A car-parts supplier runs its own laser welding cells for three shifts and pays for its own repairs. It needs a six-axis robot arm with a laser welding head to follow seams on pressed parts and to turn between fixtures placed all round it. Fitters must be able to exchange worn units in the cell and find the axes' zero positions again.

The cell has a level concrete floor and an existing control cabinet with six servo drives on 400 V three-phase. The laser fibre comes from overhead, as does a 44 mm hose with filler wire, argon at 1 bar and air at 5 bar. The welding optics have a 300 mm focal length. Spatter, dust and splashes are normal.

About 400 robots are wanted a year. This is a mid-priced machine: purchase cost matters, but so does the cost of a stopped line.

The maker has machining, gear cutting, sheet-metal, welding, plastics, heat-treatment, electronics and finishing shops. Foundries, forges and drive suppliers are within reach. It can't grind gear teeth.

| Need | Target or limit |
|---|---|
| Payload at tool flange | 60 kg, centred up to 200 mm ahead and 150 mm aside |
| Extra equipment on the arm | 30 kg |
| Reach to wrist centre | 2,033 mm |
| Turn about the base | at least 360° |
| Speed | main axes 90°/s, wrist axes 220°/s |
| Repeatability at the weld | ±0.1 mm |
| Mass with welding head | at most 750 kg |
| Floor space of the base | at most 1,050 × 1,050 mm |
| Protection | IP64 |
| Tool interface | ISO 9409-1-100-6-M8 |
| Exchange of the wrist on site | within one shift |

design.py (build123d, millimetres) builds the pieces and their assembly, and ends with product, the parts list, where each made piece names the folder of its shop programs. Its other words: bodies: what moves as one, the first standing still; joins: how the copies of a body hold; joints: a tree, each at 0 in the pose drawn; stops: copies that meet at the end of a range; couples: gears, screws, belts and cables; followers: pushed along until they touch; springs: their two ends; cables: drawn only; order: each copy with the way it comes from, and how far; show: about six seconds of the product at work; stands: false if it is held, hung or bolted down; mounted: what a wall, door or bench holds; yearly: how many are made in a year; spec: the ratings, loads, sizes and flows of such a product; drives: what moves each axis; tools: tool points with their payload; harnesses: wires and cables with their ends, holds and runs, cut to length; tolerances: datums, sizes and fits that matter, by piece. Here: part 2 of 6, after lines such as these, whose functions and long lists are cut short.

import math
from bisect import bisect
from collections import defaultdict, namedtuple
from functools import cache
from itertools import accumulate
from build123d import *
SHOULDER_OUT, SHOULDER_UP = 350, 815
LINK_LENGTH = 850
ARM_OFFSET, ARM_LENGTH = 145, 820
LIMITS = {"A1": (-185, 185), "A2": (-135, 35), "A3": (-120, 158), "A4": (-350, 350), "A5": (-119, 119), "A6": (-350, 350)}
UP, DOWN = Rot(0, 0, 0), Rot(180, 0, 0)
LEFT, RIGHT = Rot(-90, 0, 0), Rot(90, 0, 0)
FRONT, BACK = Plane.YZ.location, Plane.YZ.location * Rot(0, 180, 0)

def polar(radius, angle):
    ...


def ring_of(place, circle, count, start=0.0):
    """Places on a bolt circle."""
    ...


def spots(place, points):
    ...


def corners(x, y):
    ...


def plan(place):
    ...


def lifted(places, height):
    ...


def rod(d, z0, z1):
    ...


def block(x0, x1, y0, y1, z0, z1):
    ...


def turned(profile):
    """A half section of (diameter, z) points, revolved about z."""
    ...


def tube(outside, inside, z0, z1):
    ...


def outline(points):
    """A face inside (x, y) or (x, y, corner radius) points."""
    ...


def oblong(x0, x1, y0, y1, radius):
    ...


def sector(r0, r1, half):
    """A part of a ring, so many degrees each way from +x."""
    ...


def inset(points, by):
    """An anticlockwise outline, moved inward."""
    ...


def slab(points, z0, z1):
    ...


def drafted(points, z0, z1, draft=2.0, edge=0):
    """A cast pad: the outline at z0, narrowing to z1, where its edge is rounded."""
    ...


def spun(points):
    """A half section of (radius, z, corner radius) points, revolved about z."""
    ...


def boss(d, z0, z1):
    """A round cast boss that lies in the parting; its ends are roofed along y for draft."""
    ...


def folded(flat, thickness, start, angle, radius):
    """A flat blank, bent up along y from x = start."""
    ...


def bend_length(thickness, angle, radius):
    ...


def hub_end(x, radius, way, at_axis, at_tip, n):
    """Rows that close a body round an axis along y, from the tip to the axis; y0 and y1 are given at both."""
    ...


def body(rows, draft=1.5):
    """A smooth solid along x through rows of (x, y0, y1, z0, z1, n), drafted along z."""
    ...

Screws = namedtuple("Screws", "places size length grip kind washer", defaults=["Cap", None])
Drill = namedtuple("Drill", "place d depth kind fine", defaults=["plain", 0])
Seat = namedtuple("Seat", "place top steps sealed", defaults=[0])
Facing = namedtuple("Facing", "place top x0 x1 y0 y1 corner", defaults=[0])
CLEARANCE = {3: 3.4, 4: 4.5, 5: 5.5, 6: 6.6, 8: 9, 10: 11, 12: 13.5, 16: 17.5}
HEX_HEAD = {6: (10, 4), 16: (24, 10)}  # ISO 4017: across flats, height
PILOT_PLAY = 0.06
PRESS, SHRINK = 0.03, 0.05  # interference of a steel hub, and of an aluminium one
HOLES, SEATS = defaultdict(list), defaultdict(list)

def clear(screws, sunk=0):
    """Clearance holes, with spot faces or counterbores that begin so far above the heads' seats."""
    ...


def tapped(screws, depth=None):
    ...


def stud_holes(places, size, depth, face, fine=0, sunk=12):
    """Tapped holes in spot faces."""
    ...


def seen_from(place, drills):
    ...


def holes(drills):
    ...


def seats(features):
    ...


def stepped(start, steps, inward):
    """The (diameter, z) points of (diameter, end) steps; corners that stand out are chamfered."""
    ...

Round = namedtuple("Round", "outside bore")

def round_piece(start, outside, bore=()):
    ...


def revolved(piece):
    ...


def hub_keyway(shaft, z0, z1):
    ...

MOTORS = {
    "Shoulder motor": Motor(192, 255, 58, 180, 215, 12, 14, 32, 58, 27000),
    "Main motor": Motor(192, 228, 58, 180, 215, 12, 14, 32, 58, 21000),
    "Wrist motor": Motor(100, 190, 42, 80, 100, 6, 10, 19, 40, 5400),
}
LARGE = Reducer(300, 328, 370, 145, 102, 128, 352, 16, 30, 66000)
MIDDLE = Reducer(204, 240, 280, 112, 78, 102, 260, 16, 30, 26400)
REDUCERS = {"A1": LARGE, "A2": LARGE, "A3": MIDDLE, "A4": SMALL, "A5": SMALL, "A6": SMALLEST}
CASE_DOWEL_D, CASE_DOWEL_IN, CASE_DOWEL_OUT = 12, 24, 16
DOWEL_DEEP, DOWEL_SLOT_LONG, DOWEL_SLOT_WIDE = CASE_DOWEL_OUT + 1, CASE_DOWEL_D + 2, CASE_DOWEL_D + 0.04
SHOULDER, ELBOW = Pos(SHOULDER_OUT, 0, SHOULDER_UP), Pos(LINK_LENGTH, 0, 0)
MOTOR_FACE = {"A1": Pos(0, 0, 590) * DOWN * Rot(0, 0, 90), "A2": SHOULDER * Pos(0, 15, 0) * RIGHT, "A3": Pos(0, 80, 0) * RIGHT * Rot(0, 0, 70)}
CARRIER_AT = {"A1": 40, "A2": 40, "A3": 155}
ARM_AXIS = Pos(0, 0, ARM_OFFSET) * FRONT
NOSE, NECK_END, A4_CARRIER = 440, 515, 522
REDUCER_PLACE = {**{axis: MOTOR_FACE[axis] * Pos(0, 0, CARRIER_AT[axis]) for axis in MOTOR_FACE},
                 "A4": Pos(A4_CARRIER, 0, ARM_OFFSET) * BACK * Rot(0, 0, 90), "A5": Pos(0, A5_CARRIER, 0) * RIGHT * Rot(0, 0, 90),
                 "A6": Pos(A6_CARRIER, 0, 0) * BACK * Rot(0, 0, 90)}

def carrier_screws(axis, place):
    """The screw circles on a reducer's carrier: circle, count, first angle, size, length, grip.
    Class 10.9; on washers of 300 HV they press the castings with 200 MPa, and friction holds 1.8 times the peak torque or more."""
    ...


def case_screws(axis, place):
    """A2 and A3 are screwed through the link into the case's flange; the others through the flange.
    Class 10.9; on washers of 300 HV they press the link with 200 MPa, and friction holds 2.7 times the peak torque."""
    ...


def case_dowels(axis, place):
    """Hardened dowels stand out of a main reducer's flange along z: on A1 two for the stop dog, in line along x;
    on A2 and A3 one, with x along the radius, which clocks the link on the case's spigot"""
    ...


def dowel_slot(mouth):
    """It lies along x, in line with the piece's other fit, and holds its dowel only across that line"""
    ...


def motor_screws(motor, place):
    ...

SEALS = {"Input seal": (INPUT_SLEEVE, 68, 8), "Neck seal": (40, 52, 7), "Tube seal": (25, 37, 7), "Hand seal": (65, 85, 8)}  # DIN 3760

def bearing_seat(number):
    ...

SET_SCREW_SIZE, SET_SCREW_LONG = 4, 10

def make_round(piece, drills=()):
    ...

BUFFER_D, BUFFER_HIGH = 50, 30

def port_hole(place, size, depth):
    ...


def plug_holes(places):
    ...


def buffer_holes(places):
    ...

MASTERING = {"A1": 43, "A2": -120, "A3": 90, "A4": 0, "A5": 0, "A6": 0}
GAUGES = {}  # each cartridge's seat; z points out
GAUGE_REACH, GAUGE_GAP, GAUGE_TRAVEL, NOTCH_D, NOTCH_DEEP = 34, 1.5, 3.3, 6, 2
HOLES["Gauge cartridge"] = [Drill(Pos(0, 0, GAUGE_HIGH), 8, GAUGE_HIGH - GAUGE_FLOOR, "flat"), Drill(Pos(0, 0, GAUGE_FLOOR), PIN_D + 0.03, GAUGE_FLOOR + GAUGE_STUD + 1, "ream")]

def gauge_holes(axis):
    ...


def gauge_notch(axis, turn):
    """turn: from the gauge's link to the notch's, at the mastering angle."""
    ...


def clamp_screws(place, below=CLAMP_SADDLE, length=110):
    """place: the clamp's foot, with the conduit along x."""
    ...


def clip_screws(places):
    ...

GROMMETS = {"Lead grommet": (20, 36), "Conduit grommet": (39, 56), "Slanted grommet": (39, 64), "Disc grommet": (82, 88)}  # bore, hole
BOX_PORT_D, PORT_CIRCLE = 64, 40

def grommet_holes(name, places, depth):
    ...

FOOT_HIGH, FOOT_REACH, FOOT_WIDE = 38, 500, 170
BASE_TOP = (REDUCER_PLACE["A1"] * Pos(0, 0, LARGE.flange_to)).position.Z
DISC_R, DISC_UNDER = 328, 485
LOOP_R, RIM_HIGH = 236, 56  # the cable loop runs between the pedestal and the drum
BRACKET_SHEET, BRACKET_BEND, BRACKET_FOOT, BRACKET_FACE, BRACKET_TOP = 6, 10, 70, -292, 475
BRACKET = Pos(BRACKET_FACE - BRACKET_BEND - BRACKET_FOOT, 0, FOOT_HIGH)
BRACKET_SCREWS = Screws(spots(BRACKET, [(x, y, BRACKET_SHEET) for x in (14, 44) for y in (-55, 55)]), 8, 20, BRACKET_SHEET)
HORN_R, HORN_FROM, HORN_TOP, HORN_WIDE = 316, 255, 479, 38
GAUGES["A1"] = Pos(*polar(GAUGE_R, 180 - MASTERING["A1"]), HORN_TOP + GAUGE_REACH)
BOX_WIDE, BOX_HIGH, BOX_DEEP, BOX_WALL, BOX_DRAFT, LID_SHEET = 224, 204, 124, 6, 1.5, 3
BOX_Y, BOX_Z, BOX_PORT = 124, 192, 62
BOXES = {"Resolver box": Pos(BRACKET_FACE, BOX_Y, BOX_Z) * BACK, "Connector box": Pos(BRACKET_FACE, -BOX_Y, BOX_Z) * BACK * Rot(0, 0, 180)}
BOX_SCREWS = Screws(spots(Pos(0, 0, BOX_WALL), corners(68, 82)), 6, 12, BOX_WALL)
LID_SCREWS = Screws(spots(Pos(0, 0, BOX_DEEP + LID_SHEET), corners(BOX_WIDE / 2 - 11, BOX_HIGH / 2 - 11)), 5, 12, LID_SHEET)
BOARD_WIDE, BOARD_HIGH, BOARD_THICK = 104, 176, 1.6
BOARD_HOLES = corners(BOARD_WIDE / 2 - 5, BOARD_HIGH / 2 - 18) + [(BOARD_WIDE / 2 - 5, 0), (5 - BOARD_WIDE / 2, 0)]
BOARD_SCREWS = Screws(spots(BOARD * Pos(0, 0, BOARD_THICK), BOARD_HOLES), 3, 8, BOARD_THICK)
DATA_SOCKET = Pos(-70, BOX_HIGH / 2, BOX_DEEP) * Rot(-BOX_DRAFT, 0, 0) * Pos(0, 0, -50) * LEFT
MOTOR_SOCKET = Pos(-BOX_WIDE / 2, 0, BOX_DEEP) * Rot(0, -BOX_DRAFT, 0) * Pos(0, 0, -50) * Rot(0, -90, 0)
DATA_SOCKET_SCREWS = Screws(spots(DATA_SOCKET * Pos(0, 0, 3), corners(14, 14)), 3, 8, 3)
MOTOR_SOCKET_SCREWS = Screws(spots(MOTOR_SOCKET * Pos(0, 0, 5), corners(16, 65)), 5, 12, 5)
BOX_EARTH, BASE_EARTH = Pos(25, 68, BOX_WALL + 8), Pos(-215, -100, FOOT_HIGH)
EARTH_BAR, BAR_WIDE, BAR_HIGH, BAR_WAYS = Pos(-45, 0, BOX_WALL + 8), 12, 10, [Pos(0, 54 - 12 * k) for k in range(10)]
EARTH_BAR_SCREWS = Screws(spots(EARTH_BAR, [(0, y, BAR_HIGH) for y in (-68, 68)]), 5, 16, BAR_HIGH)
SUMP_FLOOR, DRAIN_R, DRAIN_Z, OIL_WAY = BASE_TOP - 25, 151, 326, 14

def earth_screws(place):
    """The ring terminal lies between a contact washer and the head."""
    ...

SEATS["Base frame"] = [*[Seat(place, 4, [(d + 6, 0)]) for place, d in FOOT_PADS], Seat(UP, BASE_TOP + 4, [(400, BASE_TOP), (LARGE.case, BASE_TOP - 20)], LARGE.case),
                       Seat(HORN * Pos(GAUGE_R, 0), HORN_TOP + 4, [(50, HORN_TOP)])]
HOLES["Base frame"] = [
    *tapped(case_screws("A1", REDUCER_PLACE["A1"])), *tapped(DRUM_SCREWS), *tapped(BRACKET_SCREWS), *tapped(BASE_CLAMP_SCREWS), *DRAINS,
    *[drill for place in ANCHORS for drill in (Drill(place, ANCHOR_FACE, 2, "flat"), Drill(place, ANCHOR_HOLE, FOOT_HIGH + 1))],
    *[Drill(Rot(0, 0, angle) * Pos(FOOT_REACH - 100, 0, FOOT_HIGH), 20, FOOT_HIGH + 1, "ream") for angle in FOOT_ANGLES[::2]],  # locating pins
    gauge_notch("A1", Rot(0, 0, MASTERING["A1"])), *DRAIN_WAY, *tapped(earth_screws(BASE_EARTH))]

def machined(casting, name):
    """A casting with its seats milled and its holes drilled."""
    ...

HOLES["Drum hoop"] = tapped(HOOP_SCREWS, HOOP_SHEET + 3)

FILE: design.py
def box_bracket_flat():
    along = lambda z: BRACKET_FOOT + bend_length(BRACKET_SHEET, 90, BRACKET_BEND) + z - FOOT_HIGH - BRACKET_SHEET - BRACKET_BEND
    half = [(0, 80, 6), (along(94), 80, 6), (along(94), 214, 8), (along(290), 214, 8), (along(290), 100, 6), (along(BRACKET_TOP), 100, 6),
            (along(BRACKET_TOP), HORN_WIDE / 2 + 3, 6), (along(288), HORN_WIDE / 2 + 5, 6)]
    with BuildSketch() as flat:
        add(outline([(x, -y, r) for x, y, r in half] + half[::-1]))
        with Locations([(along(BOX_Z), way * (BOX_Y - BOX_PORT)) for way in (1, -1)]):
            Circle(BOX_PORT_D / 2 + 2, mode=Mode.SUBTRACT)
        with Locations([plan(BRACKET.inverse() * place) for place in BRACKET_SCREWS.places]):
            Circle(4.5, mode=Mode.SUBTRACT)
    return flat.face()


HOLES["Box bracket"] = [drill for box in BOXES.values() for drill in seen_from(box.inverse() * BRACKET, tapped(BOX_SCREWS, 9))]


def make_box_bracket():
    with BuildPart() as bracket:
        add(folded(box_bracket_flat(), BRACKET_SHEET, BRACKET_FOOT, 90, BRACKET_BEND))
        add(holes(HOLES["Box bracket"]), mode=Mode.SUBTRACT)
    return bracket.part


for name in BOXES:
    SEATS[name] = [Seat(Pos(BOX_PORT, 0, 0) * DOWN, 3, [(BOX_PORT_D, -BOX_WALL - 0.5)]), Facing(Pos(0, 0, BOX_DEEP), 3, -114, 114, -104, 104)]
    HOLES[name] = clear(BOX_SCREWS) + tapped(LID_SCREWS)
HOLES["Resolver box"] += [*tapped(BOARD_SCREWS), *tapped(DATA_SOCKET_SCREWS, 8), Drill(DATA_SOCKET, 22, 8, "flat")]
HOLES["Connector box"] += [*tapped(MOTOR_SOCKET_SCREWS), *tapped(earth_screws(BOX_EARTH), 16), *tapped(EARTH_BAR_SCREWS)]
SEATS["Connector box"].append(Facing(Pos(MOTOR_SOCKET.position) * Rot(0, -90, 0) * Pos(0, 0, -8), 10, -18, 18, -56, 56, 9))  # cut-out for a size 24B socket


@cache
def box_casting(name):
    x, y, nook = BOX_WIDE / 2 - BOX_WALL, BOX_HIGH / 2 - BOX_WALL, 13
    corner = [(x, y - nook, 5), (x - nook, y - nook, 5), (x - nook, y, 5)]
    right = [(a, -b, r) for a, b, r in corner[::-1]] + corner
    with BuildPart() as box:
        add(drafted(oblong(-x - BOX_WALL - 0.05, x + BOX_WALL + 0.05, -y - BOX_WALL - 0.05, y + BOX_WALL + 0.05, 14), BOX_DEEP + 2, 0, BOX_DRAFT, 3))
        add(drafted(right + [(-a, -b, r) for a, b, r in right], BOX_DEEP + 2, BOX_WALL, BOX_DRAFT, 1.5), mode=Mode.SUBTRACT)
        with Locations([(p.position.X, p.position.Y, BOX_WALL) for p in (BOARD_SCREWS.places if name == "Resolver box" else [BOX_EARTH, *EARTH_BAR_SCREWS.places])]):
            Cone(*((5, 3.75) if name == "Resolver box" else (10, 9)), 8, align=(Align.CENTER, Align.CENTER, Align.MIN))
    return box.part


def make_resolver_box():
    return machined(box_casting("Resolver box"), "Resolver box")


def make_connector_box():
    return machined(box_casting("Connector box"), "Connector box")


def plate_flat(points, screws):
    """A flat blank with clearance holes."""
    with BuildSketch() as flat:
        add(outline(points))
        for group in screws:
            with Locations([plan(place) for place in group.places]):
                Circle(CLEARANCE[group.size] / 2, mode=Mode.SUBTRACT)
    return flat.face()


def box_lid_flat():
    return plate_flat(oblong(-BOX_WIDE / 2, BOX_WIDE / 2, -BOX_HIGH / 2, BOX_HIGH / 2, 14), [LID_SCREWS])


def make_box_lid():
    with BuildPart() as lid:
        extrude(box_lid_flat(), LID_SHEET)
    return lid.part


def make_resolver_board():
    with BuildPart() as board:
        with BuildSketch():
            Rectangle(BOARD_WIDE, BOARD_HIGH)
            with Locations(BOARD_HOLES):
                Circle(1.6, mode=Mode.SUBTRACT)
        extrude(amount=BOARD_THICK)
    return board.part


def make_data_socket():
    with BuildPart() as socket:
        add([slab(oblong(-18, 18, -18, 18, 3), 0, 3), rod(21, -12, 0), tube(26, 19, 3, 22)])
        add(holes(seen_from(DATA_SOCKET, clear(DATA_SOCKET_SCREWS))), mode=Mode.SUBTRACT)
    return socket.part


def make_motor_socket():
    with BuildPart() as socket:
        add([slab(oblong(-24, 24, -72, 72, 5), 0, 5), slab(oblong(-22, 22, -58, 58, 5), 5, 30), slab(oblong(-17, 17, -54, 54, 9), -14, 0)])
        add(slab(oblong(-18, 18, -54, 54, 3), 18, 30), mode=Mode.SUBTRACT)
        add(holes(seen_from(MOTOR_SOCKET, clear(MOTOR_SOCKET_SCREWS))), mode=Mode.SUBTRACT)
    return socket.part


def make_earth_bar():
    with BuildPart() as bar:
        Box(BAR_WIDE, 150, BAR_HIGH, align=(Align.CENTER, Align.CENTER, Align.MIN))
        with Locations(BAR_WAYS):
            add(Pos(BAR_WIDE / 2, 0, BAR_HIGH / 2) * FRONT * rod(7, 0, 3))
        add(holes(seen_from(EARTH_BAR, clear(EARTH_BAR_SCREWS))), mode=Mode.SUBTRACT)
    return bar.part


# ---------------------------------------------------------------- Trailing stop of A1
# A dog on the base pushes a slider along a track under the column until it meets a crush tube, so A1 can pass 180 degrees each way.
OVERRUN = 1
TRACK_R, TRACK_WIDE, TRACK_DEEP, TRACK_PLAY = 194, 40, 22, 0.3
SLIDER_HALF, NOSE_HALF, DOG_HALF, DOG_R = 15, 5, 27, 193
CRUSH_R, CRUSH_LONG, CRUSH_STROKE = 191, 80, 56
CRUSH_WIDE, CRUSH_HIGH, CRUSH_WALL, CRUSH_CORNER = 25, 15, 2, 3  # EN 10305-5
SLIDER_TRAVEL = LIMITS["A1"][1] + OVERRUN - 180 + DOG_HALF + NOSE_HALF
TRACK_HALF = SLIDER_HALF + SLIDER_TRAVEL + math.degrees(CRUSH_STROKE / CRUSH_R)
KEEPER, KEEPER_SHEET, KEEPER_SUNK = (DOG_R + 3, 238, 76), 10, 2
TRACK = Pos(0, 0, DISC_UNDER + KEEPER_SUNK)
# Milled into the column's underside: radius, half angle, width, depth
ARC_SLOTS = {"keeper seat": (217, KEEPER[2], 46, KEEPER_SUNK), "stop track": (TRACK_R, TRACK_HALF, TRACK_WIDE, KEEPER_SUNK + TRACK_DEEP)}
# Each tube lies on the keeper, from its mouth along x to the flat wall of a cross slot at the track's end; a nut inside it holds its lower wall
CRUSH_TUBES = [TRACK * Rot(0, 0, way * (SLIDER_HALF + SLIDER_TRAVEL)) * Pos(CRUSH_R, 0) * Rot(0, 0, way * 90) for way in (-1, 1)]
CRUSH_SCREWS = Screws([place * Pos(CRUSH_LONG - 8, 0, -KEEPER_SHEET) * DOWN for place in CRUSH_TUBES], 4, 20, KEEPER_SHEET + CRUSH_WALL)
END_SLOT_WIDE = 18
END_SLOTS = [place * Pos(CRUSH_LONG - END_SLOT_WIDE / 2, 0, -KEEPER_SUNK) for place in CRUSH_TUBES]
SLIDER_SIDES = TRACK_R - TRACK_WIDE / 2 + TRACK_PLAY / 2, TRACK_R + TRACK_WIDE / 2 - TRACK_PLAY / 2
SLIDER_BODY, SLIDER_NOSE, NOSE_HIGH = (*SLIDER_SIDES, SLIDER_HALF), (SLIDER_SIDES[0], DOG_R, NOSE_HALF), 24
KEEPER_SCREWS = Screws([TRACK * Pos(*polar(226, angle), -KEEPER_SHEET) * DOWN for angle in range(-54, 55, 12)], 8, 25, KEEPER_SHEET)
DOG_OUTLINE, DOG_HIGH, DOG_SUNK = (LARGE.case / 2 + 0.5, DOG_R, DOG_HALF), 35, 13
DOG = Rot(0, 0, 180) * Pos(0, 0, BASE_TOP + LARGE.flange_to - LARGE.flange_from)
# The dog stands on the two dowels of the reducer's case: the one in its hole takes the blow, and the one in its slot keeps it from turning.
# The case's two rear screws hold it down
DOG_HOLE, DOG_SLOT = (DOG.inverse() * dowel * DOWN for dowel in case_dowels("A1", REDUCER_PLACE["A1"]))
A1_SEATS = sorted(case_screws("A1", REDUCER_PLACE["A1"]).places, key=lambda place: round(place.position.X))
DOG_SCREWS = Screws(lifted(A1_SEATS[:2], DOG_HIGH - DOG_SUNK), 12, 70, DOG_HIGH - DOG_SUNK)
HOLES["Stop dog"] = [*seen_from(DOG, clear(DOG_SCREWS, DOG_SUNK)), Drill(DOG_HOLE, CASE_DOWEL_D, DOWEL_DEEP, "ream")]
HOLES["Crush tube"] = seen_from(CRUSH_TUBES[0], [Drill(CRUSH_SCREWS.places[0] * Pos(0, 0, -KEEPER_SHEET), CLEARANCE[CRUSH_SCREWS.size], CRUSH_WALL + 0.5)])
HOLES["Stop keeper"] = seen_from(TRACK * Pos(0, 0, -KEEPER_SHEET), clear(KEEPER_SCREWS) + clear(CRUSH_SCREWS._replace(grip=KEEPER_SHEET)))


def make_stop_dog():
    with BuildPart() as dog:
        extrude(sector(*DOG_OUTLINE), DOG_HIGH)
        add([*holes(HOLES["Stop dog"]), dowel_slot(DOG_SLOT)], mode=Mode.SUBTRACT)
    return dog.part


def make_stop_slider():
    with BuildPart() as slider:
        extrude(sector(*SLIDER_BODY), TRACK_DEEP - TRACK_PLAY)
        extrude(sector(*SLIDER_NOSE), -NOSE_HIGH)
    return slider.part


def make_stop_keeper():
    with BuildPart() as keeper:
        extrude(sector(*KEEPER), KEEPER_SHEET)
        add(holes(HOLES["Stop keeper"]), mode=Mode.SUBTRACT)
    return keeper.part


def make_crush_tube():
    with BuildPart() as crush:
        with BuildSketch(Plane.YZ), Locations((0, CRUSH_HIGH / 2)):
            RectangleRounded(CRUSH_WIDE, CRUSH_HIGH, CRUSH_CORNER)
            RectangleRounded(CRUSH_WIDE - 2 * CRUSH_WALL, CRUSH_HIGH - 2 * CRUSH_WALL, CRUSH_CORNER - CRUSH_WALL, mode=Mode.SUBTRACT)
        extrude(amount=CRUSH_LONG)
        add(holes(HOLES["Crush tube"]), mode=Mode.SUBTRACT)
    return crush.part


def stop_track():
    with BuildPart() as track:
        for radius, half, width, depth in ARC_SLOTS.values():
            with BuildSketch(Plane.XY.offset(DISC_UNDER)):
                SlotArc(Edge.make_three_point_arc(*(polar(radius, way * half) for way in (-1, 0, 1))), width)
            extrude(amount=depth)
        with BuildSketch(*END_SLOTS):
            SlotCenterToCenter(CRUSH_WIDE, END_SLOT_WIDE, rotation=90)
        extrude(amount=KEEPER_SUNK + TRACK_DEEP)
    return track.part


# ---------------------------------------------------------------- Column
BARREL_R, COLUMN_WALL, RECESS_D, SEAM = 192, 16, 300, 120
COLUMN_BLEND = 6
HUB_ROOM_D = 426  # milled into the right flank for the link's hub, with a full wall behind it
# Seen from the side (x, z) and from above (x, y)
COLUMN_SIDE = [(-275, 410, 40), (30, 410, 60), (SHOULDER_OUT + BARREL_R, 702, BARREL_R), (SHOULDER_OUT + BARREL_R, 1184, BARREL_R), (-60, 762, 900), (-275, 550, 70)]
COLUMN_PLAN = [(-320, -160), (-150, -195, 500), (40, -195, 160), (170, -123, 160), (600, -123), (600, 66), (330, 154, 900), (-60, 203, 700), (-320, 160)]
WELL_FLOOR = MOTOR_FACE["A1"].position.Z
SHOULDER_LUG = (208, 272, -30, 62)
STOP_R, STOP_Y = 238, -120
# A buffer's foot; z points at the lug
SHOULDER_BUFFERS = [SHOULDER * Rot(0, limit + way * OVERRUN, 0) * Pos(STOP_R, STOP_Y, z - way * BUFFER_HIGH) * turn
                    for limit, way, z, turn in zip(LIMITS["A2"], (-1, 1), SHOULDER_LUG[:1:-1], (Rot(0, 180, 0), UP))]
# The horns, from their buffers' feet: each face is rounded into the column, and the back runs down as a buttress.
# The rear buttress goes on inside the hollow and fills the corner between the motor well and the right wall
STOP_HORNS = [[(30, 0.5, 5), (root, 0.5, blend), (-68, 85, 6), (-175, -170, 8), (30, -38, 16)] for root, blend in ((-29, 6), (-44, 22))]
STOP_HORN_FROM = 84
# The wedges between the reducer's bore and the outer walls are solid up to these angles about A2, from the horns to the motor's face.
# They feed the horns from the A2 wall as the casting freezes
FEED_WEDGES, FEED_WEDGES_TO = (163, 259), 18
HANGERS = [Rot(0, 0, angle) * Pos(LOOP_R - 3, 0, DISC_UNDER) * Rot(0, 0, 90) * DOWN for angle in (150, 215)]
DISC_PORT = (-65, -245)
COLUMN_CLAMP = Pos(20, -236, 650) * RIGHT * Rot(0, 0, 45)
COLUMN_CLIP = Pos(-95, -202, 625) * RIGHT * Rot(0, 0, -75)
# Inside the right wall, two ribs from the A1 motor's floor feed the clamp's pad and the clip's boss
FEED_RIBS = [(oblong(10, 62, -200, -150, 8), 640), (oblong(-105, -75, -195, -167, 6), 625)]
LEAD_GROMMETS = [Pos(88, 183, 650) * LEFT]
LIFTING_BOLTS = Screws([Pos(x, 0, z) * side * Pos(0, 0, y) for side in (LEFT, RIGHT) for x, y in ((-18, 207), (-145, 205)) for z in (548, 604)], 16, 20, 0, "Hex")  # for the fork pockets
RATING_PLATE = Pos(180, 179, 602) * Rot(0, 0, -6.3) * LEFT
RATING_SIZE = (122, 68, 1)
RATING_RELIEF = oblong(-60, 60, -33, 33, 8)  # the plate's pad is cored from behind, to the wall's thickness
RATING_SCREWS = Screws(spots(Pos(0, 0, RATING_SIZE[2]), corners(56, 29)), 3, 6, RATING_SIZE[2], "Button")
LINK_FACE = SEAM + 4
GAUGES["A2"] = SHOULDER * Rot(0, 60, 0) * Pos(204, GAUGE_REACH - LINK_FACE, 0) * LEFT
# A1 is filled and vented on the column's right flank: the way passes between two carrier screws and drops into a gallery under the input seal
GALLERY_D, GALLERY_DEEP, FILL_R, FILL_DROP_R, FILL_DROP = 94, 5, 189, 41, 21
FILL_LINE = Rot(0, 0, -67.5) * Pos(0, 0, REDUCER_PLACE["A1"].position.Z + FILL_DROP)
FILL_PORT = FILL_LINE * Pos(FILL_R, 0) * FRONT
FILL_WAY = [*plug_holes([FILL_PORT]), Drill(FILL_PORT, OIL_WAY, FILL_R - FILL_DROP_R), Drill(FILL_LINE * Pos(FILL_DROP_R, 0, GALLERY_DEEP - FILL_DROP) * DOWN, 8, FILL_DROP - GALLERY_DEEP)]
# Three M16 lifting eyes (DIN 580, 500 kg each on a slanted sling) go round the centre of gravity
EYE_SEATS = [SHOULDER * Pos(0, 55, BARREL_R - 5), Pos(-178, 182, 627), Pos(-178, -182, 627)]


def input_seal_floor(axis):
    return -SEALS["Input seal"][2] - GALLERY_DEEP * (axis == "A1")


def main_seats(axis, recess, bore_top):
    """Both sides of the wall between a main motor and its reducer."""
    unit, motor, wall = REDUCERS[axis], MOTORS["Main motor"], CARRIER_AT[axis]
    gallery = [(GALLERY_D, -GALLERY_DEEP)] * (axis == "A1")
    return [Seat(MOTOR_FACE[axis] * DOWN, 7, [(recess, 0), (motor.spigot, -6)]),
            Seat(REDUCER_PLACE[axis], bore_top, [(unit.case, 8), (unit.carrier, 0), *gallery, (SEALS["Input seal"][1], input_seal_floor(axis)), (56, -min(wall - 5, 35))])]


SEATS["Column"] = [*main_seats("A1", RECESS_D - 6, 12), *main_seats("A2", RECESS_D - 6, 12), Seat(SHOULDER * RIGHT, 150, [(HUB_ROOM_D, SEAM)]),
                   Seat(Pos(*DISC_PORT, DISC_UNDER) * DOWN, 1, [(GROMMETS["Disc grommet"][1], -50)])]
HOLES["Column"] = [
    *[drill for axis in ("A1", "A2") for drill in clear(*carrier_screws(axis, REDUCER_PLACE[axis])) + tapped(motor_screws(MOTORS["Main motor"], MOTOR_FACE[axis]))],
    *[drill for place in (*HANGERS, COLUMN_CLAMP) for drill in tapped(clamp_screws(place))], *tapped(clip_screws([COLUMN_CLIP])),
    *buffer_holes(SHOULDER_BUFFERS), *grommet_holes("Lead grommet", LEAD_GROMMETS, 22), *tapped(LIFTING_BOLTS),
    *seen_from(RATING_PLATE.inverse(), tapped(RATING_SCREWS)), *gauge_holes("A1"), *gauge_holes("A2"), *tapped(KEEPER_SCREWS), *FILL_WAY,
    *stud_holes(EYE_SEATS[:1], 16, 30, 36), *stud_holes(EYE_SEATS[1:], 16, 30, 36, sunk=28)]


def column_shell(wall=0):
    halves = []
    for way, edge in ((1, 22), (-1, 28)):
        with BuildPart() as half:
            add(RIGHT * drafted(inset(COLUMN_SIDE, wall), 0, 230 * way, 2.5))
            add(slab(inset(COLUMN_PLAN, wall), 300, 1100), mode=Mode.INTERSECT)
            cheek = [face for face in half.faces() if -way * face.normal_at().Y > 0.7]
            fillet([e for face in cheek for e in face.edges() if sum(e in other.edges() for other in cheek) == 1], edge - wall * 3 / 4)
        halves.append(half.solid())
    return halves[0].fuse(halves[1]).split(Plane.XY.offset(DISC_UNDER + 8 + wall))


def stop_horns():
    """Outlines (x, z) of the two horns that carry the shoulder's buffers, each with its place."""
    return [(Pos(0, -STOP_Y, 0) * place * RIGHT, [(way * x, z, radius) for x, z, radius in horn][::way]) for place, horn, way in zip(SHOULDER_BUFFERS, STOP_HORNS, (-1, 1))]


def motor_recesses():
    """The well of the A1 motor and the recess of the shoulder motor."""
    return rod(RECESS_D + 4, WELL_FLOOR + 3, 950), MOTOR_FACE["A2"] * turned([(0, -3), (RECESS_D - 2, -3), (RECESS_D + 4, -190), (0, -190)])


@cache
def column_skin():
    with BuildPart() as skin:
        add(column_shell())
        add(spun([(0, DISC_UNDER), (DISC_R, DISC_UNDER, 3), (DISC_R, 503, 7), (300, 508, 60), (215, 520, 200), (0, 524)]).rotate(Axis.Z, 180))
        fillet(skin.edges(Select.NEW), 12)
        add([RIGHT * drafted(oblong(-200, -122, 505, 634, 16), 0, way * 205, 1.5, 6) for way in (1, -1)])
        fillet(skin.edges(Select.NEW), COLUMN_BLEND)
        add([RIGHT * drafted(oblong(-44, 8, 512, 640, 25), way * 170, way * 207, 4, 3) for way in (1, -1)])
        fillet(skin.edges(Select.NEW), COLUMN_BLEND)
        for recess in motor_recesses():
            add(recess, mode=Mode.SUBTRACT)
            fillet(skin.edges(Select.NEW), COLUMN_BLEND)
        add(SHOULDER * RIGHT * turned([(0, 80), (371, 80), (368, SEAM + 4), (0, SEAM + 4)]))
        add([place * drafted(horn, STOP_HORN_FROM, 146, 1.5, 3) for place, horn in stop_horns()])
        add([SHOULDER * Rot(0, angle, 0) * Pos(180, -110, 0) * FRONT * turned([(0, 0), (13, 0), (4, 7.5), (0, 7.5)]) for angle in range(-90, 31, 15)])
        add(COLUMN_CLAMP * drafted(oblong(-22, 22, -46, 46, 10), -100, 0, 2.5))
        add(COLUMN_CLIP * turned([(0, -25), (34, -25), (24, 0), (0, 0)]))
        add(RATING_PLATE * drafted(oblong(-66, 66, -39, 39, 8), -10, 0, 15))
        add(GAUGES["A1"] * Pos(0, 18, 0) * LEFT * drafted(oblong(-18, 18, -4, 20, 6), -70, 0, 1.5, 3))
    return skin.part


@cache
def column_rooms():
    """The cores: the hollow with the motor well, the motor recess and the two reducer bores."""
    fan = lambda a, b: [(0, 0), polar(600, b), polar(900, b + 80), polar(900, a - 80), polar(600, a)]
    well, recess = motor_recesses()
    horn_place, rear_horn = stop_horns()[0]
    with BuildPart() as hollow:
        add(column_shell(COLUMN_WALL))
        with Locations(SHOULDER * RIGHT):
            add([rod(RECESS_D + 32, -250, 20), rod(LARGE.case + 38, 20, 250), slab(fan(142, 283), -250, 20), slab(fan(*FEED_WEDGES), -FEED_WEDGES_TO, 250)], mode=Mode.SUBTRACT)
            add(rod(HUB_ROOM_D + 2 * COLUMN_WALL, SEAM - COLUMN_WALL, 250), mode=Mode.SUBTRACT)
        add([rod(LARGE.case + 40, 400, WELL_FLOOR + 3), block(-105, 115, -250, 250, 400, WELL_FLOOR + 3)], mode=Mode.SUBTRACT)
        add([block(0, 300, -250, 250, 400, DISC_UNDER + TRACK_DEEP + 12), *[Pos(*plan(eye)) * rod(50, 400, 700) for eye in EYE_SEATS[1:]]], mode=Mode.SUBTRACT)
        add([horn_place * drafted(rear_horn, STOP_HORN_FROM, 200, 1.5), *[drafted(rib, WELL_FLOOR, top, 1.5, 4) for rib, top in FEED_RIBS]], mode=Mode.SUBTRACT)
        add([well, RATING_PLATE * drafted(RATING_RELIEF, -COLUMN_WALL - 10, -COLUMN_WALL, 30)])
    bore = lambda depth: turned([(0, 11), (LARGE.case + 6, 11), (LARGE.case + 10, depth), (0, depth)])
    return [hollow.part, recess, REDUCER_PLACE["A1"] * bore(70), REDUCER_PLACE["A2"] * bore(125)]


def make_column():
    return machined(column_skin().cut(*column_rooms(), stop_track()), "Column")


def rating_plate_flat():
    return plate_flat(oblong(-RATING_SIZE[0] / 2, RATING_SIZE[0] / 2, -RATING_SIZE[1] / 2, RATING_SIZE[1] / 2, 3), [RATING_SCREWS])


def make_rating_plate():
    with BuildPart() as plate:
        extrude(rating_plate_flat(), RATING_SIZE[2])
    return plate.part


# ---------------------------------------------------------------- Link
LINK_HUB_R, LINK_TOP_R, LINK_WALL = 207, 163, 20
# x, far face, near face, lower edge, upper edge, fullness
LINK_SHANK = [(90, -305, -137, -196, 196, 6), (200, -326, -150, -171, 171, 6.5), (330, -330, -174, -156, 156, 7), (480, -330, -180, -146, 146, 7), (630, -318, -180, -139, 139, 7)]
LINK_ROWS = [*hub_end(0, LINK_HUB_R, -1, (-275, -132), (-200, -128), 6), *LINK_SHANK, (750, -292, -176, -150, 150, 6.5),
             *hub_end(LINK_LENGTH, LINK_TOP_R, 1, (-250, -166), (-222, -158), 6)[::-1]]
ELBOW_SEAM = 146
ELBOW_LUG = (-215, -166, 2, 64)
LINK_REDUCERS = {"A2": SHOULDER.inverse() * REDUCER_PLACE["A2"], "A3": ELBOW * Pos(REDUCER_PLACE["A3"].position) * RIGHT}
LINK_SLOTS = [dowel * DOWN for axis, place in LINK_REDUCERS.items() for dowel in case_dowels(axis, place)]
LINK_CLAMPS = [Pos(125, -250, 0) * RIGHT, Pos(LINK_LENGTH - 85, -219, 0) * RIGHT]
PAD_RIB_WIDE, PAD_RIB_HIGH = 32, 16  # it feeds the shoulder clamp's pad from the hub's rim as the casting freezes
LINK_WINDOWS = [(150, 370), (520, 740)]  # cable ways in the far face
LINK_PLUGS = spots(RIGHT, [(-110, 0, 188), (50, 98, 188), (LINK_LENGTH + 80, 0, 205), (LINK_LENGTH - 30, 74, 205)])  # to fill and to drain
LINK_EARTH = RIGHT * Pos(60, -105, 190)
LINK_PAD_R, LINK_PAD_ANGLES = 219, (-138, -69)  # the raised pad on the hub's front rim
ELBOW_FACE = ELBOW_SEAM + 4
GAUGES["A3"] = Rot(0, 82, 0) * Pos(152, GAUGE_REACH - ELBOW_FACE, 0) * LEFT
LINK_NOTCHES = [gauge_notch("A2", Rot(0, -MASTERING["A2"], 0) * SHOULDER.inverse()), gauge_notch("A3", ELBOW * Rot(0, MASTERING["A3"], 0))]

SEATS["Link"] = [Seat(LINK_REDUCERS[axis] * DOWN, 12 - face, [(across, -face), (unit.flange + 4, -unit.flange_to), (unit.case, -unit.length - 2)], unit.case)
                 for axis, unit, across, face in (("A2", LARGE, 404, 99), ("A3", MIDDLE, 324, 75))]
SEATS["Link"].append(Seat(LINK_NOTCHES[0].place, 4, [(36, 0)]))

HOLES["Link"] = [*[drill for axis, place in LINK_REDUCERS.items() for drill in clear(case_screws(axis, place), 5)],
                 *[drill for place in LINK_CLAMPS for drill in tapped(clamp_screws(place))], *plug_holes(LINK_PLUGS), *tapped(earth_screws(LINK_EARTH)),
                 *LINK_NOTCHES, Drill(Rot(0, 79, 0) * Pos(LINK_PAD_R, -178, 0) * FRONT, 6, 10, "tap")]


def link_lugs():
    """The stop lugs narrow away from the parting."""
    (x0, x1, z0, z1), (u0, u1, v0, v1) = SHOULDER_LUG, ELBOW_LUG
    return [(RIGHT, [(x1, 0, 100), (x1 - 5, z1, 18), (x0 + 5, z1, 18), (x0, 0, 100), (x0 + 2.5, z0, 18), (x1 - 2.5, z0, 18)]),
            (ELBOW * RIGHT, [(u1 - 2, v1, 12), (u0 + 2, v1, 12), (u0, v0, 12), (u1, v0, 12)])]


@cache
def link_skin():
    with BuildPart() as skin:
        add(body(LINK_ROWS))
        shoulder_lug, elbow_lug = (place * drafted(lug, 200, 96, 1.5, 8) for place, lug in link_lugs())
        add(shoulder_lug)
        fillet(skin.edges(Select.NEW), 8)
        first, last = LINK_PAD_ANGLES
        add(RIGHT * Rot(0, 0, first) * Solid.revolve(Plane.XZ * outline(oblong(188, LINK_PAD_R, 149, 194, 4)), last - first, Axis.Z))
        fillet(skin.edges(Select.NEW), 4)
        add([RIGHT * boss(394, SEAM + 2, 168), ELBOW * RIGHT * boss(316, ELBOW_SEAM + 2, 195), elbow_lug])
        add(RIGHT * slab(oblong(-209, -190, -11, 11, 3), SEAM + 2, 160))  # the tab with the A2 notch
    return skin.part


def link_recesses():
    """Place, diameter and floor of the screw recesses in the far face."""
    return [(RIGHT, LARGE.flange + 12, 190), (ELBOW * RIGHT, MIDDLE.flange + 6, 207)]


@cache
def link_rooms():
    rows = [(x, y0 + LINK_WALL, y1 - LINK_WALL, z0 + LINK_WALL, z1 - LINK_WALL, 5) for x, y0, y1, z0, z1, _ in [*LINK_SHANK, (750, -292, -176, -150, 150, 6)]]
    with BuildPart() as room:
        add(body(rows))
        add([place * rod(d + 2 * LINK_WALL, 0, 400) for place, d, _ in link_recesses()], mode=Mode.SUBTRACT)
        add([place * spun([(0, floor), (d / 2, floor, 2), (d / 2, 350), (0, 350)]) for place, d, floor in link_recesses()])
        add([RIGHT * slab(oblong(x0, x1, -36, 36, 35), 232, 350) for x0, x1 in LINK_WINDOWS])
        add([place * drafted(oblong(-19, 19, -42, 42, 8), place.position.Y + floor - 1, 0, 2.5) for place, (_, _, floor) in zip(LINK_CLAMPS, link_recesses())], mode=Mode.SUBTRACT)
        place, d, floor = link_recesses()[0]
        rib = oblong(LINK_CLAMPS[0].position.X, d / 2 + LINK_WALL / 2, -PAD_RIB_WIDE / 2, PAD_RIB_WIDE / 2, 5)
        add(place * drafted(rib, floor - 1, floor + PAD_RIB_HIGH, 2.5, 3), mode=Mode.SUBTRACT)
    pockets = [place * turned([(0, 60), (unit.flange - 3, 60), (unit.flange - 3, unit.flange_to - 3), (unit.case - 7, unit.flange_to - 3), (unit.case - 7, unit.length - 1),
                               (0, unit.length - 1)]) for place, unit in zip(LINK_REDUCERS.values(), (LARGE, MIDDLE))]
    return [room.part, *pockets]


def make_link():
    return machined(link_skin().cut(*link_rooms(), *map(dowel_slot, LINK_SLOTS)), "Link")


# ---------------------------------------------------------------- Arm
ARM_WALL, TAIL = 12, -275
# x, underside, top, both sides, fullness
ARM_ROWS = [(-262, 80, 216, -78, 78, 5), (-170, 20, 232, -84, 84, 5), (-90, -85, 236, -85, 85, 5), (0, -128, 237, -85, 85, 5), (90, -112, 237, -85, 85, 5),
            (200, -42, 237, -86, 86, 5), (300, 18, 238, -87, 87, 4.4), (370, 46, 239, -90, 90, 2.9), (420, 50, 240, -95, 95, 2), (436, 50, 240, -95, 95, 2)]
# The belt housing's wings, seen from the side, and how far they reach
LEFT_WING, LEFT_REACH = [(-282, 48, 8), (-255, 48, 12), (-146, 162, 24), (-238, 228, 30), (-282, 228, 8)], 220
RIGHT_WING, RIGHT_REACH = [(-281, 73, 8), (-235, 73, 20), (-200, 145, 40), (-245, 216, 20), (-281, 216, 8)], 176
WRIST_MOTOR_Y = {"A4": 160, "A5": -120}  # the centres of 8M belts of 512 and 432 mm
# The A5 motor and the middle plate stand on a pad, one belt further back, so that both belts run over their motors' shafts
TAIL_PAD = TAIL - 30
SLIDE_FACE = {"A4": TAIL, "A5": TAIL_PAD}
# The outer motors stand on slides, which two jack screws push outward to tension the belts; foam closes the gaps
PLATE_HALF, PLATE_THICK, SPACER_LONG = 66, 12, 66
SLIDE_HALF, SLIDE_TRAVEL, SLIDE_GAP, FOAM_THICK, FOAM_LONG = 51, 2, 12, 17, 98
PLATE_ENDS = WRIST_MOTOR_Y["A5"] + SLIDE_HALF + SLIDE_GAP, WRIST_MOTOR_Y["A4"] - SLIDE_HALF - SLIDE_GAP
PLATE_OUTLINE, SLIDE_OUTLINE = (oblong(*ends, -PLATE_HALF, PLATE_HALF, 3) for ends in (PLATE_ENDS, (-SLIDE_HALF, SLIDE_HALF)))
BEARING_WALL, TUNNEL_END = -243, -218
PLATE_PLACE = ARM_AXIS * Pos(0, 0, TAIL_PAD - PLATE_THICK)
PLATE_SCREWS = Screws([PLATE_PLACE * Pos(y, z) * DOWN for y in (-42, 82) for z in (-57, 57)], 6, 25, PLATE_THICK)
SLIDES = {axis: ARM_AXIS * Pos(y, 0, SLIDE_FACE[axis] - PLATE_THICK) * Rot(0, 0, 180 * (y < 0)) for axis, y in WRIST_MOTOR_Y.items()}
SLIDE_SCREWS = Screws(spots(DOWN, corners(24, 57)), 6, 25, PLATE_THICK)
JACK_FREE = SLIDE_GAP - HEX_HEAD[6][1]
JACK_SCREWS = Screws([Pos(-SLIDE_HALF - JACK_FREE, y, PLATE_THICK / 2) * Rot(0, -90, 0) for y in (-57, 57)], 6, 16, JACK_FREE, "Hex")
WRIST_MOTOR_FACE = {"A4": SLIDES["A4"] * Rot(0, 0, 90), "A5": SLIDES["A5"], "A6": PLATE_PLACE * Pos(0, 0, -SPACER_LONG) * Rot(0, 0, 135)}
ELBOW_BUFFERS = [Rot(0, -limit - way * OVERRUN, 0) * Pos(-190, STOP_Y, z - way * BUFFER_HIGH) * turn
                 for limit, way, z, turn in zip(LIMITS["A3"], (-1, 1), ELBOW_LUG[:1:-1], (Rot(0, 180, 0), UP))]
# The posts, from their buffers' feet; the upper one stands on a flat wall, and runs on into the elbow's hub
BUFFER_POSTS = [[(33, 1, 6), (-34, 1, 12), (-84, 26, 6), (-106, -2, 6), (-27, -46, 12), (33, -46, 6)], oblong(-27, 33, -46, 1, 6)]
POST_BLEND = 6
# Inside the right wall, a rib from the elbow's hub feeds the upper post as the casting freezes
POST_RIB, POST_RIB_ANGLE, POST_RIB_TOP = oblong(100, 220, -22, 22, 14), 23, 48
ARM_GROMMETS = [Pos(251, -90, 74) * RIGHT]
ARM_WINDOW = Pos(224, 90, 84) * LEFT * Rot(0, 0, 22)
ARM_CLIPS = [Pos(92, 92, 178) * LEFT * Rot(0, 0, 22), Pos(-166, 92, 96) * LEFT * Rot(0, 0, -50)]
BELT_PORT = Pos(-240, LEFT_REACH, 140) * LEFT
# Under the middle of each belt, a plugged hole takes the probe of the tension meter
METER_PORTS, METER_PLUG_SUNK = {"A4": Pos(-262, 80, 50) * DOWN, "A5": Pos(-289, -60, 76) * DOWN}, 8
TOP_PAD = Pos(-225, 15, 247)
HOSE_BRACKET_SHEET = 8
HOSE_BRACKET_SCREWS = Screws(spots(TOP_PAD, [(0, y, HOSE_BRACKET_SHEET) for y in (-56, 56)]), 8, 20, HOSE_BRACKET_SHEET)
LOAD_PAD = Pos(205, 0, 251)
SIDE_PANEL, SIDE_PANEL_OUT, ARM_BLEND = oblong(212, 354, 128, 190, 10), 92, 8  # the flat panel on the left, behind the nose
BREATHER_PLACE = ARM_AXIS * Rot(0, 0, -28) * Pos(91, 0, 404) * Rot(0, 90, 0)
# The wrist comes off whole at six screws above and six below. They lean outward, so that a straight driver passes the neck's collar
# and the wrist's cheeks; a dowel clocks the neck
NOSE_PILOT, NECK_SCREW_R, NECK_SCREW_UP, NECK_SCREW_LEAN, NECK_SCREW_STEP = 120, 80, 13, 25, 22
NECK_SCREWS = Screws([Rot(0, 0, middle + (k - 2.5) * NECK_SCREW_STEP) * Pos(NECK_SCREW_R, 0, NOSE + NECK_SCREW_UP) * Rot(0, NECK_SCREW_LEAN, 0) for middle in (90, 270) for k in range(6)],
                     6, 30, NECK_SCREW_UP / math.cos(math.radians(NECK_SCREW_LEAN)), washer="Washer M6")
NECK_DOWEL = Pos(76, 0, NOSE)

SEATS["Arm"] = [*main_seats("A3", 256, 12), Seat(MOTOR_FACE["A3"] * DOWN, -120, [(172, -125)]), Seat(RIGHT, 153, [(300, ELBOW_SEAM)]),
                Seat(ARM_AXIS, NOSE + 7, [(200, NOSE), (NOSE_PILOT, NOSE - 8)]),
                Facing(Pos(TAIL_PAD, 0, ARM_OFFSET) * BACK, 4, -PLATE_ENDS[1] - 8, RIGHT_REACH + 6, -78, 78),
                Facing(Pos(TAIL, 0, ARM_OFFSET) * BACK, TAIL - TAIL_PAD, -PLATE_ENDS[1] - 20, -PLATE_ENDS[1], -110, 96, 9),
                Facing(Pos(TAIL, 0, ARM_OFFSET) * BACK, 4, -LEFT_REACH - 2, -PLATE_ENDS[1] - 10, -110, 96, 9),
                Seat(Pos(BEARING_WALL, 0, ARM_OFFSET) * BACK, 4, [(72, 0), (bearing_seat("6908"), -12), (54, BEARING_WALL - TUNNEL_END - 2)]),
                Facing(TOP_PAD, 6, -34, 34, -76, 76), Facing(LOAD_PAD, 6, -34, 34, -56, 56)]
HOLES["Arm"] = [*clear(*carrier_screws("A3", REDUCER_PLACE["A3"])), *tapped(motor_screws(MOTORS["Main motor"], MOTOR_FACE["A3"])),
                *seen_from(ARM_AXIS.inverse(), [*tapped(NECK_SCREWS._replace(grip=NECK_SCREWS.grip - 1.5), 18), Drill(NECK_DOWEL, 8, 9, "ream")]),
                *tapped(PLATE_SCREWS), *tapped(HOSE_BRACKET_SCREWS), *tapped(clip_screws(ARM_CLIPS)),
                *[drill for slide in SLIDES.values() for drill in seen_from(slide.inverse(), tapped(SLIDE_SCREWS))],
                *buffer_holes(ELBOW_BUFFERS), *gauge_holes("A3"), Drill(BELT_PORT * Pos(0, 0, 5), 40, 33, "flat"),
                *stud_holes([BREATHER_PLACE], 8, 13, 20), Drill(BREATHER_PLACE, 5, 40), Drill(ARM_WINDOW, GROMMETS["Slanted grommet"][1], 24, "flat"),
                *[drill for place in METER_PORTS.values() for drill in (Drill(place * Pos(0, 0, 3), 14.5, ARM_OFFSET - 38 - place.position.Z), port_hole(place * Pos(0, 0, 3), 16, METER_PLUG_SUNK + 18))],
                Drill(ARM_GROMMETS[0], GROMMETS["Conduit grommet"][1], 29, "flat"), *[Drill(place, 8, 14, "tap") for place in spots(LOAD_PAD, corners(16, 34))]]


@cache
def arm_skin():
    with BuildPart() as skin:
        with Locations(RIGHT):
            add(body(ARM_ROWS))
            add([drafted(LEFT_WING, 0, -LEFT_REACH, 1, 3), drafted(RIGHT_WING, 0, RIGHT_REACH, 1, 3), drafted(LEFT_WING, 0, 60, 3, 3)])
            fillet(skin.edges(Select.NEW).filter_by_position(Axis.Y, 10, LEFT_REACH), ARM_BLEND)
            add(drafted(SIDE_PANEL, -78, -SIDE_PANEL_OUT, 20, 2))
            fillet(skin.edges(Select.NEW), 3)
            for pad, left, right in ((TOP_PAD, 88, 58), (LOAD_PAD, 52, 52)):
                x, _, z = pad.position
                add([drafted(oblong(x - 31, x + 31, z - 45, z + 4, 6), 0, reach, 1.2) for reach in (-left, right)])
            fillet(skin.edges(Select.NEW), ARM_BLEND)
        split(bisect_by=Plane.YZ.offset(TAIL - 2.5))
        add([RIGHT * drafted(oblong(TAIL_PAD - 6, TAIL + 6, 74, 215, 5), 0, reach, 1) & block(TAIL_PAD - 2.5, 0, -300, 300, 0, 300) for reach in (-PLATE_ENDS[1] - 2.5, RIGHT_REACH - 3)])
        add(GAUGES["A3"] * slab(oblong(-24, 11.5, -12, 12, 8), 5 - GAUGE_REACH, 2))
        add(ARM_AXIS * Rot(0, 0, 90) * rod(186, NOSE - 20, NOSE + 2.5))
        add([Pos(0, -STOP_Y, 0) * place * RIGHT * drafted(post, 40, 147, 1, 3) for place, post in zip(ELBOW_BUFFERS, BUFFER_POSTS)])
        fillet(skin.edges(Select.NEW), POST_BLEND)
        add(RIGHT * spun([(0, -84), (124, -84, 5), (137, -30, 100), (141, 0), (138, ELBOW_SEAM + 3), (0, ELBOW_SEAM + 3)]).rotate(Axis.Z, 90))
        add([place * turned([(0, -30), (40, -30), (24, 0), (0, 0)]) for place in ARM_CLIPS])
        add([place * turned([(0, -20), (d + 12, -20), (d, 0), (0, 0)]) for place, d in ((ARM_GROMMETS[0], 66), (ARM_WINDOW, 76))])
    return skin.part


@cache
def arm_rooms():
    floor = {-170: 60, -90: 45, 0: 40, 90: -20, 200: -22}
    rows = [(x, floor.get(x, z0 + ARM_WALL), z1 - ARM_WALL, y0 + ARM_WALL, y1 - ARM_WALL, min(n, 4)) for x, z0, z1, y0, y1, n in ARM_ROWS[1:8]]
    rows = [(TUNNEL_END, 72, 213, -69, 69, 4), *rows, (410, 88, 202, -57, 57, 2)]
    with BuildPart() as tunnel:
        add(RIGHT * body(rows))
        add([RIGHT * rod(240, -100, 100), RIGHT * rod(272, 58, 100)], mode=Mode.SUBTRACT)
        add(RIGHT * Rot(0, 0, POST_RIB_ANGLE) * drafted(POST_RIB, 80, POST_RIB_TOP, 5, 4), mode=Mode.SUBTRACT)
        add(ARM_AXIS * rod(NOSE_PILOT - 8, 390, NOSE + 10))
        add(ARM_WINDOW * rod(GROMMETS["Slanted grommet"][1] - 6, -50, 10))
    with BuildPart() as belts:
        with Locations(ARM_AXIS):
            add([slab(oblong(-44, 202, -43, 43, 40), TAIL + 2, BEARING_WALL - 3), slab(oblong(-160, 50, -43, 43, 38), TAIL_PAD - 12, TAIL + 13)])
            add(slab(oblong(104, 202, -43, 43, 40), TAIL - 12, TUNNEL_END - 1))
    chamber = spun([(0, 10), (87, 10), (87, -34, 4), (110, -34, 8), (110, -122, 8), (0, -122)])
    bore = turned([(0, 11), (MIDDLE.case + 6, 11), (MIDDLE.case + 9, 80), (0, 80)])
    return [tunnel.part, belts.part, MOTOR_FACE["A3"] * DOWN * chamber, REDUCER_PLACE["A3"] * bore]


def make_arm():
    return machined(arm_skin().cut(*arm_rooms()), "Arm")


PORT_CAP = round_piece(-10, [(40.2, 0), (46, 3)])
SPACER_SCREWS = motor_screws(MOTORS["Wrist motor"], WRIST_MOTOR_FACE["A6"])._replace(length=85, grip=SPACER_LONG + 10)
WRIST_MOTOR_SCREWS = {**{axis: motor_screws(MOTORS["Wrist motor"], WRIST_MOTOR_FACE[axis]) for axis in WRIST_MOTOR_Y}, "A6": SPACER_SCREWS}
PLATE_BEARING = 5
HOLES["Motor plate"] = seen_from(PLATE_PLACE, clear(PLATE_SCREWS) + tapped(SPACER_SCREWS, PLATE_THICK + 2))
SEATS["Motor plate"] = [Seat(DOWN, 1, [(MOTORS["Wrist motor"].spigot, -3), (40, -PLATE_THICK - 0.5)]), Seat(UP, PLATE_THICK + 1, [(56, PLATE_THICK), (bearing_seat("6906"), PLATE_BEARING)])]
HOLES["Motor slide"] = tapped(motor_screws(MOTORS["Wrist motor"], UP), PLATE_THICK + 2) + tapped(JACK_SCREWS, JACK_SCREWS.length + 1)
SEATS["Motor slide"] = [Seat(DOWN, 1, [(MOTORS["Wrist motor"].spigot, -PLATE_THICK - 0.5)])]


def make_motor_slide():
    with BuildPart() as slide:
        with BuildSketch():
            add(outline(SLIDE_OUTLINE))
            with Locations([plan(place) for place in SLIDE_SCREWS.places]):
                SlotCenterToCenter(2 * SLIDE_TRAVEL, CLEARANCE[SLIDE_SCREWS.size], mode=Mode.SUBTRACT)
        extrude(amount=PLATE_THICK)
        add(seats(SEATS["Motor slide"]) + holes(HOLES["Motor slide"]), mode=Mode.SUBTRACT)
    return slide.part


def make_motor_plate():
    with BuildPart() as plate:
        extrude(outline(PLATE_OUTLINE), PLATE_THICK)
        add(seats(SEATS["Motor plate"]) + holes(HOLES["Motor plate"]), mode=Mode.SUBTRACT)
    return plate.part


MOTOR_SPACER = round_piece(0, [(114, SPACER_LONG), (MOTORS["Wrist motor"].spigot - PILOT_PLAY, SPACER_LONG + 2.5)], [(MOTORS["Wrist motor"].spigot, 8), (70, SPACER_LONG + 2.5)])
HOLES["Motor spacer"] = [Drill(place, CLEARANCE[6], SPACER_LONG + 0.5) for place in ring_of(DOWN, MOTORS["Wrist motor"].circle, 4, 45)]


def make_motor_spacer():
    return make_round(MOTOR_SPACER, HOLES["Motor spacer"])


# Keyed pulleys for HTD 8M belts, 20 wide, shrunk on against shoulders; on the motors an end screw clamps them too
PULLEY_TEETH, PULLEY_D, PULLEY_WIDE = 24, 59.75, 22
GROOVE_DEEP, GROOVE_ROOT, GROOVE_FLARE, GROOVE_TIP = 3.5, 2.7, 11, 0.9  # HTD 8M: depth, root radius, flank angle, tip radius
BELT_WIDE, BELT_THICK = 20, 2.4
RIM_SEAT, RIM_BORE, RIM_THICK = 47, 46.91, 2
# Each pulley's teeth lie from z = 0 to PULLEY_WIDE: bore, hub behind, hub in front, hub diameter
PULLEYS = {"A4 pulley": (40, RIM_THICK, RIM_THICK + 3, RIM_SEAT), "A5 pulley": (30, RIM_THICK, RIM_THICK, RIM_SEAT), "Motor pulley": (19, 17, 2, 40)}
BELT_FROM = {axis: face - PLATE_THICK + PULLEYS["Motor pulley"][1] for axis, face in SLIDE_FACE.items()}
PULLEY_SCREW = Screws([Pos(0, 0, PULLEY_WIDE + PULLEYS["Motor pulley"][2])], 6, 16, 1, washer="Wide washer M6")
PULLEY_RIM = Round([(68, 0), (68, RIM_THICK)], [(RIM_BORE, 0), *stepped(0, [(RIM_BORE, RIM_THICK)], -1)[2:]])


def set_screw_hole(hub, z):
    return Drill(Pos(0, hub / 2, z) * LEFT, SET_SCREW_SIZE, 13, "tap")


def pulley_blank(name):
    bore, behind, ahead, hub = PULLEYS[name]
    return round_piece(-behind, [(hub, 0), (PULLEY_D, PULLEY_WIDE), (hub, PULLEY_WIDE + ahead)], [(bore - (SHRINK if bore > 20 else PRESS), PULLEY_WIDE + ahead)])


def groove_wall():
    """One groove on +x, anticlockwise from rim to rim: tip radius, flank, root, flank, tip radius."""
    rim, along, across = PULLEY_D / 2, Vector(polar(1, GROOVE_FLARE)), Vector(polar(1, GROOVE_FLARE + 90))
    foot = Vector(rim - GROOVE_DEEP + GROOVE_ROOT, 0) + across * GROOVE_ROOT
    aside = foot.dot(across) + GROOVE_TIP
    tip = across * aside + along * math.sqrt((rim - GROOVE_TIP) ** 2 - aside ** 2)
    left = [tip.normalized() * rim, tip + (tip.normalized() - across).normalized() * GROOVE_TIP, tip - across * GROOVE_TIP, foot]
    right = [Vector(at.X, -at.Y) for at in left[::-1]]
    return [Edge.make_three_point_arc(*left[:3]), Edge.make_line(*left[2:]), Edge.make_three_point_arc(foot, (rim - GROOVE_DEEP, 0), right[0]),
            Edge.make_line(*right[:2]), Edge.make_three_point_arc(*right[1:])]


def make_pulley(name):
    wall = groove_wall()
    groove = Face(Wire([*wall, Edge.make_three_point_arc(wall[-1] @ 1, (PULLEY_D / 2 + 2, 0), wall[0] @ 0)]))
    with BuildPart() as pulley:
        add(revolved(pulley_blank(name)))
        with BuildSketch():
            with PolarLocations(0, PULLEY_TEETH):
                add(groove)
        extrude(amount=PULLEY_WIDE, mode=Mode.SUBTRACT)
        add(hub_keyway(PULLEYS[name][0], -40, 40), mode=Mode.SUBTRACT)
    return pulley.part


def make_a4_pulley():
    return make_pulley("A4 pulley")


def make_a5_pulley():
    return make_pulley("A5 pulley")


def make_motor_pulley():
    return make_pulley("Motor pulley")


def make_pulley_rim():
    return make_round(PULLEY_RIM)


def make_foam_strip():
    with BuildPart() as strip:
        Box(FOAM_THICK, FOAM_LONG, PLATE_THICK, align=(Align.CENTER, Align.CENTER, Align.MIN))
    return strip.part


def make_belt(axis):
    # Only the belt's back is drawn; its teeth lie in the pulleys' grooves
    with BuildPart() as belt:
        with BuildSketch():
            with Locations((WRIST_MOTOR_Y[axis] / 2, 0)):
                SlotCenterToCenter(abs(WRIST_MOTOR_Y[axis]), PULLEY_D + 2 * BELT_THICK)
                SlotCenterToCenter(abs(WRIST_MOTOR_Y[axis]), PULLEY_D + 0.1, mode=Mode.SUBTRACT)
        extrude(amount=BELT_WIDE)
    return belt.part


# ---------------------------------------------------------------- Wrist gearing
# The teeth are cut to size in tempered steel, then skin-hardened by induction and superfinished, not carburised and ground
SPUR_MODULE, SPUR_TEETH, SPUR_WIDE, SPUR_HUB = 2, 38, 11, 3
SPUR_PITCH = SPUR_MODULE * SPUR_TEETH
MITRE_MODULE, MITRE_TEETH, MITRE_FRONT, MITRE_BACK = 3, 18, 20.5, 44
MITRE_CONE = MITRE_MODULE * MITRE_TEETH / math.sqrt(2)
# Each gear's teeth are thinned by half of a mesh's least backlash, 0.04 modules, and by what hardening may add
HARDENING_SCATTER = 0.05
SPUR_BACKLASH, MITRE_BACKLASH = (round(0.02 * module + HARDENING_SCATTER, 2) for module in (SPUR_MODULE, MITRE_MODULE))
# Behind each mitre gear lies a shim, which is peeled on the bench to set the mesh
SHIM_THICK, SHIMS = 1, {15: 19, 25: 28.5}
MITRE_HUB_END = MITRE_BACK - SHIM_THICK
PRESSURE_ANGLE, IDLER_BORE = 20, bearing_seat("6002")
# Four axes in the gear cheek, from A5 backward; z runs to the robot's right
STATIONS = [Pos(-k * SPUR_PITCH, 0, 0) * RIGHT for k in range(4)]
APEX = {"A6": ARM_LENGTH - 2 * SPUR_PITCH, "A5": ARM_LENGTH - 3 * SPUR_PITCH}
BODY_FRONT, FORK, GEAR_FLOOR, OUTER_GEARS, CHEEK_RIM, COVER_THICK = -119, 86, 96, 110, 127, 11
COUPLING_FROM, COUPLING_LONG, COUPLING_STEP = TAIL_PAD - PLATE_THICK - SPACER_LONG + 10, 52, 31
COUPLING_KEYS = {19: 16, 17: 42}
FRONT_BEARING = ARM_LENGTH + BODY_FRONT - 15
